**Hand-over after the customer visit: weld-in coaxial feedthrough with an SMB jack**

The customer builds ultra-high-vacuum analysis chambers. Each detector needs one shielded signal taken through the chamber wall, with the shield earthed to the chamber. Their present feedthroughs leak after repeated bakes. They want 2,000 a year.

**What it must fit**
- Wall: 304L stainless, 8 mm thick, with a 4.8 mm hole and a weld lip at the vacuum face. They weld from the vacuum side, flush with that face.
- Air side: a standard snap-on SMB plug to IEC 60169-10. The jack's nose is 3.66 to 3.71 mm across. The middle of its snap groove (the reference plane) is 3.33 to 3.58 mm from the mouth and at least 1.65 mm from any shoulder. The recess is at least 2.08 mm across, with its floor at most 0.18 mm ahead of that plane. The contact is 0.48 to 0.53 mm across, parallel to at least 1.32 mm ahead of the plane, and ends at most 2.97 mm ahead.
- Vacuum side: a push-on contact for a 0.79 mm (0.031 in) pin, standing 5 to 8 mm beyond the wall.
- A heater jacket leaves 8 mm outside the wall for the jack.

**What it must stand**
- Repeated bakes at 400 °C with the plug off, and cooling to −196 °C.
- One bar across the wall. Helium leak below 1e-10 mbar·l/s.
- Plug pushed on with up to 62 N on the jack and 11 N on the centre contact, plus 1 N sideways on the contact from an off-centre plug.
- 300 V DC, 1 A, signals to 500 MHz with a VSWR under 1.5.
- Welding must not harm the seal, and nothing may trap gas on the vacuum side.

**Price**
They pay about €90 today. To win the order we need a factory cost under €35.

The designer's answer:

## What the wall and the bake ask for

The plug's 62 N belongs in the shell and the weld. Only the contact's loads, 11 N along the axis and 1 N sideways, and the air pressure should reach the seal. One bar on a 3.9 mm bore gives 0.1 × 11.9 mm² = 1.2 N, so the seal carries about 12 N along the axis, which is little.

Heat is the hard case. From 20 to 400 °C, stainless (18 ppm/K) outgrows alumina (7 ppm/K) by 11 × 380 = 0.42%. Annealed 304L yields at about 0.09%.

## Which insulator survives 400 °C

| Option | Result |
|---|---|
| PTFE bead | Lost: it melts at about 327 °C |
| Glass bead fused to the pin | Lost: sealing glasses begin to relax not far above 400 °C, and a fused meniscus is a poor floor for a recess held to 0.18 mm |
| Alumina with brazed metal ends | Chosen |

The ceramic can be a stepped body or a plain tube. The €35 aim decides for the tube: it can be extruded and needs one ground outside diameter. It is 2.2 mm across and 8.8 mm long. Its front face lies at the reference plane, 3.4 mm behind the mouth, and forms the floor of the recess, so no second insulator is needed.

## Keeping the steel's movement off the ceramic

Brazing the tube straight into the shell puts the whole 0.42% into that joint at every bake. Instead, the tube hangs in a thin transition sleeve of Kovar, an iron-nickel-cobalt sealing alloy (5.3 ppm/K), and stays 0.075 mm clear of the shell all round.

The sleeve's wall is 0.15 mm. Its wide foot is brazed to the shell and its neck to the ceramic, with 1.8 mm of free wall between the lands. Bending in such a tube falls to a twentieth in 3 × √(1.85 × 0.15) / 1.29 = 1.2 mm, so little reaches the neck. The foot is equally thin and follows the shell. The metals still yield a little at each bake, so the strain in foot and braze has to be worked out for the number of bakes the customer names, and life proved by test.

## Holding the pin at one place

Brazing the pin into the ceramic's bore would need a close, metallised 1 mm bore. A cap avoids that: its cup fits over the ground outside of the tube and its hub fits round the pin. The bore can stay as fired.

The pin is fixed only in the hub. Its shoulder rests in a 90° point inside the ceramic during brazing and shrinks away from it afterwards: Kovar expands less than alumina up to 400 °C, but more over the whole way to 780 °C.

A contact held only at the hub would be a 10.95 mm cantilever. At 1 N, its tip would move at least 10.95³ / (3 × 138,000 × 0.0191) = 0.17 mm. So the ceramic's front wall guides the contact with 0.025 mm of clearance each side. Bending at the guide is then 1 × 2.15 / 0.0123 = 175 MPa, and the socket's push adds 11 / 0.196 = 56 MPa. The sum, 231 MPa, is below the annealed alloy's yield of roughly 300 MPa.

## A 50 ohm line does not fit the hole

With ceramic filling the line, 50 ohms needs a diameter ratio of about 13. Round a 0.79 mm pin that means a 10 mm bore, in a 4.8 mm hole. I accept a stepped line. Its lowest step is at the cap, 60 × ln(3.9 / 2.9) = 18 ohms, over only 1.25 mm.

## Shell: snap nose in front, weld skirt behind

The shell is 14.5 mm long. The 3.68 mm nose runs 5.5 mm to the shoulder, which lies 2.1 mm behind the groove's centre. The 4.75 mm barrel is 9 mm long, so it passes through the 8 mm wall and stands 1 mm out. Welded in, it earths the plug's shield to the chamber.

The groove is 0.7 mm wide and 0.2 mm deep, and leaves 0.465 mm of wall. The plug's push gives 62 / 4.1 mm² = 15 MPa there, and 62 / 1.56 mm² = 40 MPa on the flat left between the mouth's two chamfers.

Behind the shell's braze land, the barrel is a skirt with a 0.425 mm wall. A seal at the rim would put filler that melts at 780 °C beside the weld pool. The skirt puts 7.1 mm of thin steel between the weld and the shell's braze land.

## Pieces and processes at 2,000 a year

| Piece | Material | Process | What it asks of the shape |
|---|---|---|---|
| Shell | Stainless 304L | Turned from bar in two set-ups | Barrel and both bores in one chucking; the floor is the drill's point |
| Insulator | Alumina | Extruded, bored green, fired, ground, guide hole drilled, metallised in bands | One outside diameter, chamfered ends |
| Transition sleeve | Kovar | Drawn from strip, ends trimmed and ground | Even wall, inside radii of two walls or more |
| Pin cap | Kovar | Turned from bar | Cup and pin hole in one chucking |
| Centre pin | Kovar | Cut from drawn wire, ends turned | Shank stays at wire size |

Sleeve, cap and pin are nickel plated so that the filler wets them. The shell stays bare; this filler wets bare stainless poorly, so brazing trials must prove that joint. Gold on the contact would diffuse into the nickel in the furnace, and plating it afterwards adds cost.

**Bought parts:** four silver-copper preforms, three wire rings and one foil washer, one for each joint. The joints have 0.05 to 0.08 mm of play on the diameter.

## Loading from the vacuum end, one furnace run

1. Stand the shell nose down over a hollow graphite post that fills the recess.
2. Drop in the insulator; the conical floor leads it into the nose.
3. Drop the sleeve over it, foot first, then the shell ring and the sleeve ring.
4. Drop in the pin until its shoulder stops.
5. Thread on the foil washer, the cap and the last ring.
6. Braze all four joints together at 820 °C in vacuum and cool slowly.
7. Test for leaks and voltage, and gauge the nose.

Each piece drops in from above and each filler lies above its joint. The cap settles by nearly 0.1 mm as its washer melts.

## Check against the brief

| Target | Verdict |
|---|---|
| 4.8 mm hole, 8 mm wall | Met: barrel 4.75 mm across, 9 mm long |
| SMB nose and groove | Met: nose 3.68 mm; groove 3.4 mm from the mouth, 2.1 mm from the shoulder |
| SMB recess and contact | Met: recess 2.35 mm, floor at the plane; contact 0.5 mm, parallel to 1.65 mm and ending 2.15 mm ahead |
| Pin 5 to 8 mm beyond the wall | Met: 0.79 mm across, 6.5 mm out |
| 8 mm room outside the wall | Met: 6.5 mm |
| Plug forces | Met by calculation: 40 MPa at the mouth, where annealed 304L yields at about 170 MPa, and 231 MPa in the contact, against roughly 300 MPa; the pin's braze sees 12 / 3.7 mm² = 3.2 MPa in shear |
| Repeated 400 °C bakes, −196 °C | To be tested by thermal cycling |
| Leak below 1e-10 mbar·l/s at one bar | To be tested on every piece |
| 300 V DC | To be tested; the smallest gap from live to earthed metal is 0.5 mm, between cap and skirt |
| 1 A | Met: the pin is about 25 milliohms, so 1² × 0.025 = 0.025 W |
| VSWR under 1.5 to 500 MHz | To be tested; estimated at about 1.1 even at 1 GHz inside the shell, but the bare tail adds to it |
| Weld heat | To be tested; 7.1 mm of skirt protects the shell braze |
| No trapped gas | Met: the narrow gaps round pin and ceramic and under the sleeve open to the air side |
| Cost under €35 | Not costed; pieces, furnace run and tests have to be priced before release. The plain ceramic tube, the single furnace run, the bought preforms and the nickel finish serve it |

The program's spec sets higher ratings than the brief asks for: −200 to 450 °C, 375 V, 1.4 A and 1 GHz. Those still have to be proved by test.

**Limits the customer has yet to agree to**
- The bare tail bends at about 2 N sideways: 2 × 7.3 / 0.048 = 300 MPa. Contacts must be pushed on straight.
- Voltage stays off during pump-down, when thin gas breaks down most easily.
- Heating and cooling should stay within about 25 K a minute until cycling tests show more is safe.
- Halogens attack the silver filler, and metal deposited on the ceramic would short it.
- A leaking unit is cut out and replaced.

design.py (build123d, millimetres) builds the pieces and their assembly, and ends with product, the parts list, where each made piece names the folder of its shop programs. Its other words: bodies: what moves as one, the first standing still; joins: how the copies of a body hold; order: each copy with the way it comes from, and how far; stands: false if it is held, hung or bolted down; mounted: what a wall, door or bench holds; part_of: the larger machine; yearly: how many are made in a year; spec: the ratings, loads, sizes and flows of such a product.

FILE: design.py
"""Weld-in coaxial vacuum feedthrough with an SMB jack: a pin sealed into a stainless shell through brazed alumina."""
from math import sqrt

from build123d import *

# Air side: SMB jack, IEC 60169-10. Depths count from the mouth.
NOSE_D = 3.68
NOSE_L = 5.5
NOSE_BORE = 2.35  # takes the plug's insulator, 2.06 at most
LEAD_IN = 0.25  # chamfers inside and outside the mouth
REFERENCE = 3.4  # reference plane: middle of the snap groove, floor of the recess
GROOVE_W, GROOVE_DEPTH = 0.7, 0.2  # a V with flanks of 30 degrees
CONTACT_D = 0.5
ROOT_R = 0.1
TIP_DEPTH = 1.25
TIP_D, TIP_L = 0.25, 0.5  # taper that opens the plug's socket

# Vacuum side: 0.187 in weld end, and a tail for a 0.031 in push-on or crimp contact
BARREL_D = 4.75
SHELL_L = 14.5
SHOULDER_R = 0.3
SKIRT_BORE = 3.9  # thin skirt keeps the weld's heat from the brazes
SKIRT_LEAD = 0.1  # chamfer that leads the sleeve and its braze ring in
SEAT = 6.2  # depth of the corner that carries and centres the sleeve
SEAT_R = 0.1  # corner of the bored seats
FUNNEL_L = 0.28  # the drill's point below the seat leads the insulator in
PIN_D = 0.79
TAIL_L = 6.5
TAIL_R = 0.2
PIN_L = SHELL_L + TAIL_L - TIP_DEPTH

# Insulator: a plain tube that hangs in the sleeve, clear of the shell. Its front wall is the floor of the
# SMB recess, guides the contact and stops the pin's shoulder, which shrinks away from it after brazing.
INSULATOR_D, INSULATOR_L = 2.2, 8.8
INSULATOR_BORE = 1  # clears the pin as fired
GUIDE_D, GUIDE_L = 0.55, 0.5
POINT_AT = GUIDE_L - GUIDE_D / 2  # the bore ends in a 90 degree point that leads the contact in
END_CHAMFER = 0.15
CONTACT_L = REFERENCE + POINT_AT + PIN_D / 2 - TIP_DEPTH
BRAZE_PLAY = 0.08  # on the diameter, for metallising, nickel and filler
LAND_D, LAND_L = INSULATOR_D + BRAZE_PLAY, 0.9  # braze lands of sleeve and cap on the insulator

# Transition sleeve, drawn from strip: the thin foot follows the shell hot and cold,
# and the free wall between foot and neck keeps that movement from the ceramic
WALL = 0.15
DRAW_R = 3 * WALL
FOOT_D, FOOT_L = SKIRT_BORE - 0.05, 1.2  # braze land in the shell
KNEE_D = 3  # top of a 45 degree shoulder that sheds the filler into that joint
FREE_L = 1.6
NECK_D = LAND_D + 2 * WALL
SLEEVE_L = FOOT_L + FREE_L + LAND_L

# Pin cap: the hub is long enough that a knocked tail bends outside the seal
CUP_D, CUP_L = 2.9, 1.25
HUB_D = 1.4
HUB_BORE, HUB_L = 0.85, 1.5  # braze land on the pin
CAP_L = LAND_L + HUB_L

# Filler preforms: each drops freely to the top of its joint and holds about twice what the hot gap takes
SHELL_RING = 3.2, 0.3  # bore and wire
SLEEVE_RING = 2.3, 0.2
PIN_RING = 0.85, 0.25
WASHER_BORE, WASHER_D, WASHER_T = 0.85, 2, 0.1  # inside the cap, which settles as it melts
SHELL_RING_AT = SEAT + FOOT_L + (FOOT_D - SHELL_RING[0]) / 2 - SHELL_RING[1] * (1 - sqrt(0.5))  # on the shoulder
WASHER_AT = REFERENCE + INSULATOR_L
CAP_AT = WASHER_AT + WASHER_T - LAND_L

ON_END = (Align.CENTER, Align.CENTER, Align.MIN)


def rim(piece, d, z):
    """The circular edge of diameter d at height z."""
    circles = piece.edges().filter_by(GeomType.CIRCLE)
    return circles.filter_by(lambda e: abs(2 * e.radius - d) + abs(e.arc_center.Z - z) < 0.001)


def make_shell():
    with BuildPart() as shell:
        Cylinder(NOSE_D / 2, NOSE_L, align=ON_END)
        with Locations((0, 0, NOSE_L)):
            Cylinder(BARREL_D / 2, SHELL_L - NOSE_L, align=ON_END)
        with Locations((0, 0, SHELL_L)):
            CounterBoreHole(NOSE_BORE / 2, SKIRT_BORE / 2, SHELL_L - SEAT)
        with Locations((0, 0, SEAT - FUNNEL_L)):
            Cone(NOSE_BORE / 2, SKIRT_BORE / 2, FUNNEL_L, align=ON_END, mode=Mode.SUBTRACT)
        with BuildSketch(Plane.XZ):  # snap groove for the plug's fingers
            with Locations((NOSE_D / 2, REFERENCE)):
                Polygon((0, -GROOVE_W / 2), (0, GROOVE_W / 2), (-GROOVE_DEPTH, 0), align=None)
        revolve(axis=Axis.Z, mode=Mode.SUBTRACT)
        chamfer(rim(shell, NOSE_D, 0) + rim(shell, NOSE_BORE, 0), LEAD_IN)
        chamfer(rim(shell, SKIRT_BORE, SHELL_L), SKIRT_LEAD)
        fillet(rim(shell, BARREL_D, NOSE_L), SHOULDER_R)
        fillet(rim(shell, SKIRT_BORE, SEAT), SEAT_R)
    return shell.part


def make_centre_pin():
    with BuildPart() as pin:
        Cone(TIP_D / 2, CONTACT_D / 2, TIP_L, align=ON_END)
        with Locations((0, 0, TIP_L)):
            Cylinder(CONTACT_D / 2, CONTACT_L - TIP_L, align=ON_END)
        with Locations((0, 0, CONTACT_L)):
            Cylinder(PIN_D / 2, PIN_L - CONTACT_L, align=ON_END)
        fillet(rim(pin, CONTACT_D, CONTACT_L), ROOT_R)
        fillet(rim(pin, PIN_D, PIN_L), TAIL_R)
    return pin.part


def insulator_bore():
    with BuildPart() as bore:
        with Locations((0, 0, POINT_AT)):
            Cone(0, INSULATOR_BORE / 2, INSULATOR_BORE / 2, align=ON_END)
        extrude(bore.faces().sort_by(Axis.Z)[-1], INSULATOR_L)
    return bore.part


def make_insulator():
    with BuildPart() as insulator:
        Cylinder(INSULATOR_D / 2, INSULATOR_L, align=ON_END)
        add(insulator_bore(), mode=Mode.SUBTRACT)
        Hole(GUIDE_D / 2)
        chamfer(rim(insulator, INSULATOR_D, 0) + rim(insulator, INSULATOR_D, INSULATOR_L), END_CHAMFER)
    return insulator.part


def sleeve_form(start, end):
    """The sleeve's outside as a solid, with foot and neck running to these heights."""
    bends = [(FOOT_D / 2, FOOT_L), (KNEE_D / 2, FOOT_L + (FOOT_D - KNEE_D) / 2), (NECK_D / 2, FOOT_L + FREE_L)]
    with BuildPart() as form:
        with BuildSketch(Plane.XZ):
            outline = Polygon((0, start), (FOOT_D / 2, start), *bends, (NECK_D / 2, end), (0, end), align=None)
            fillet(outline.vertices().sort_by(Axis.Y)[2:-2], DRAW_R)
        revolve(axis=Axis.Z)
    return form.part


def make_transition_sleeve():
    with BuildPart() as sleeve:
        add(sleeve_form(0, SLEEVE_L))
        offset(amount=-WALL, openings=sleeve.faces().filter_by(GeomType.PLANE))
    return sleeve.part


def make_pin_cap():
    with BuildPart() as cap:
        Cylinder(CUP_D / 2, CUP_L, align=ON_END)
        Cylinder(HUB_D / 2, CAP_L, align=ON_END)
        Hole(HUB_BORE / 2)
        Cylinder(LAND_D / 2, LAND_L, align=ON_END, mode=Mode.SUBTRACT)
        fillet(rim(cap, LAND_D, LAND_L), SEAT_R)
    return cap.part


# The preforms are drawn as loaded; in the finished product they have melted and fill their joints
def make_braze_ring(bore, wire):
    with BuildPart() as ring:
        Torus((bore + wire) / 2, wire / 2, align=ON_END)
    return ring.part


def make_braze_washer():
    with BuildPart() as washer:
        Cylinder(WASHER_D / 2, WASHER_T, align=ON_END)
        Hole(WASHER_BORE / 2)
    return washer.part


def on_axis(depth):
    """A place on the product's axis, so far behind the mouth."""
    return Location((depth, 0, BARREL_D / 2), (0, 90, 0))


def preform(form, *sizes):
    """Vacuum-grade silver-copper eutectic, which melts at 780 C."""
    return {"bought": f"braze preform AgCu28 (AWS BVAg-8), {form} {' x '.join(map(str, sizes))}",
            "material": "silver-copper AgCu28", "finish": "silver"}


if __name__ == "__main__":
    assembly = Compound(children=[
        on_axis(0) * make_shell(),  # Shell-1
        on_axis(SEAT) * make_transition_sleeve(),  # Transition sleeve-1
        on_axis(REFERENCE) * make_insulator(),  # Insulator-1
        on_axis(CAP_AT) * make_pin_cap(),  # Pin cap-1
        on_axis(TIP_DEPTH) * make_centre_pin(),  # Centre pin-1
        on_axis(SHELL_RING_AT) * make_braze_ring(*SHELL_RING),  # Shell braze ring-1
        on_axis(SEAT + SLEEVE_L) * make_braze_ring(*SLEEVE_RING),  # Sleeve braze ring-1
        on_axis(WASHER_AT) * make_braze_washer(),  # Cap braze ring-1
        on_axis(CAP_AT + CAP_L) * make_braze_ring(*PIN_RING),  # Pin braze ring-1
    ])

LOADING = ["Insulator-1", "Transition sleeve-1", "Shell braze ring-1", "Sleeve braze ring-1", "Centre pin-1",
           "Cap braze ring-1", "Pin cap-1", "Pin braze ring-1"]

product = {
    "name": "Weld-in coaxial vacuum feedthrough, SMB jack",
    "yearly": 2000,
    "pieces": {
        "Shell": {"folder": "shell", "material": "stainless steel 304L", "finish": "stainless steel"},
        "Transition sleeve": {"folder": "transition_sleeve", "material": "nickel alloy Kovar", "finish": "nickel"},
        "Insulator": {"folder": "insulator", "material": "ceramic Al2O3", "finish": "white ceramic"},
        "Pin cap": {"folder": "pin_cap", "material": "nickel alloy Kovar", "finish": "nickel"},
        "Centre pin": {"folder": "centre_pin", "material": "nickel alloy Kovar", "finish": "nickel"},
        "Shell braze ring": preform("wire ring", *SHELL_RING),
        "Sleeve braze ring": preform("wire ring", *SLEEVE_RING),
        "Cap braze ring": preform("foil washer", WASHER_BORE, WASHER_D, WASHER_T),
        "Pin braze ring": preform("wire ring", *PIN_RING),
    },
    "bodies": {"feedthrough": ["Shell-1", *LOADING]},
    # One vacuum furnace run, 5 minutes at 820 C. The shell stands nose down over a hollow graphite post in the
    # SMB recess, which centres the contact and carries the insulator at the reference plane.
    "joins": [
        ["Transition sleeve-1", "Shell-1", "braze"],
        ["Insulator-1", "Transition sleeve-1", "braze"],
        ["Pin cap-1", "Insulator-1", "braze"],
        ["Centre pin-1", "Pin cap-1", "braze"],
        # Each ring is the filler of one of those four brazes and wets both its sides
        ["Shell braze ring-1", "Transition sleeve-1", "braze"],
        ["Sleeve braze ring-1", "Transition sleeve-1", "braze"],
        ["Cap braze ring-1", "Pin cap-1", "braze"],
        ["Pin braze ring-1", "Pin cap-1", "braze"],
    ],
    "order": [{"put": ["Shell-1"]}, *[{"put": [copy], "from": [1, 0, 0], "travel": PIN_L} for copy in LOADING]],
    "stands": False,
    "mounted": ["Shell-1"],  # the installer welds its rim into a close hole in the wall
    "part_of": "vacuum chamber",
    "spec": {
        "size": [SHELL_L + TAIL_L, BARREL_D, BARREL_D],
        "grams": 1,
        "mates": [
            ["Shell-1", "SMB jack", [0, 0, BARREL_D / 2], [-1, 0, 0]],
            ["Shell-1", f"weld end {BARREL_D}", [SHELL_L, 0, BARREL_D / 2], [1, 0, 0]],
            ["Centre pin-1", f"push-on contact {PIN_D}", [SHELL_L + TAIL_L, 0, BARREL_D / 2], [1, 0, 0]],
        ],
        "vacuum": ["Shell-1", *LOADING],  # only their faces behind the brazes; nose and contact are in air
        "mbar": 1e-10,
        "bar": 1,
        "bake_c": 450,  # with the plug off
        "range_c": [-200, 450],
        "volts": 375,  # DC
        "amps": 1.4,
        "ghz": 1,  # highest signal frequency: the line has no constant impedance
        "loads": [
            {"on": "Shell-1", "newtons": 62, "way": [1, 0, 0], "at": [0, 0, BARREL_D / 2]},  # plug pushed on
            {"on": "Centre pin-1", "newtons": 11, "way": [1, 0, 0], "at": [TIP_DEPTH, 0, BARREL_D / 2]},  # its socket
            {"on": "Centre pin-1", "newtons": 1, "way": [0, 1, 0], "at": [TIP_DEPTH, 0, BARREL_D / 2]},  # off centre
            {"in": "Shell-1", "bar": 1},  # the air presses from outside, on vacuum in the skirt
        ],
    },
}
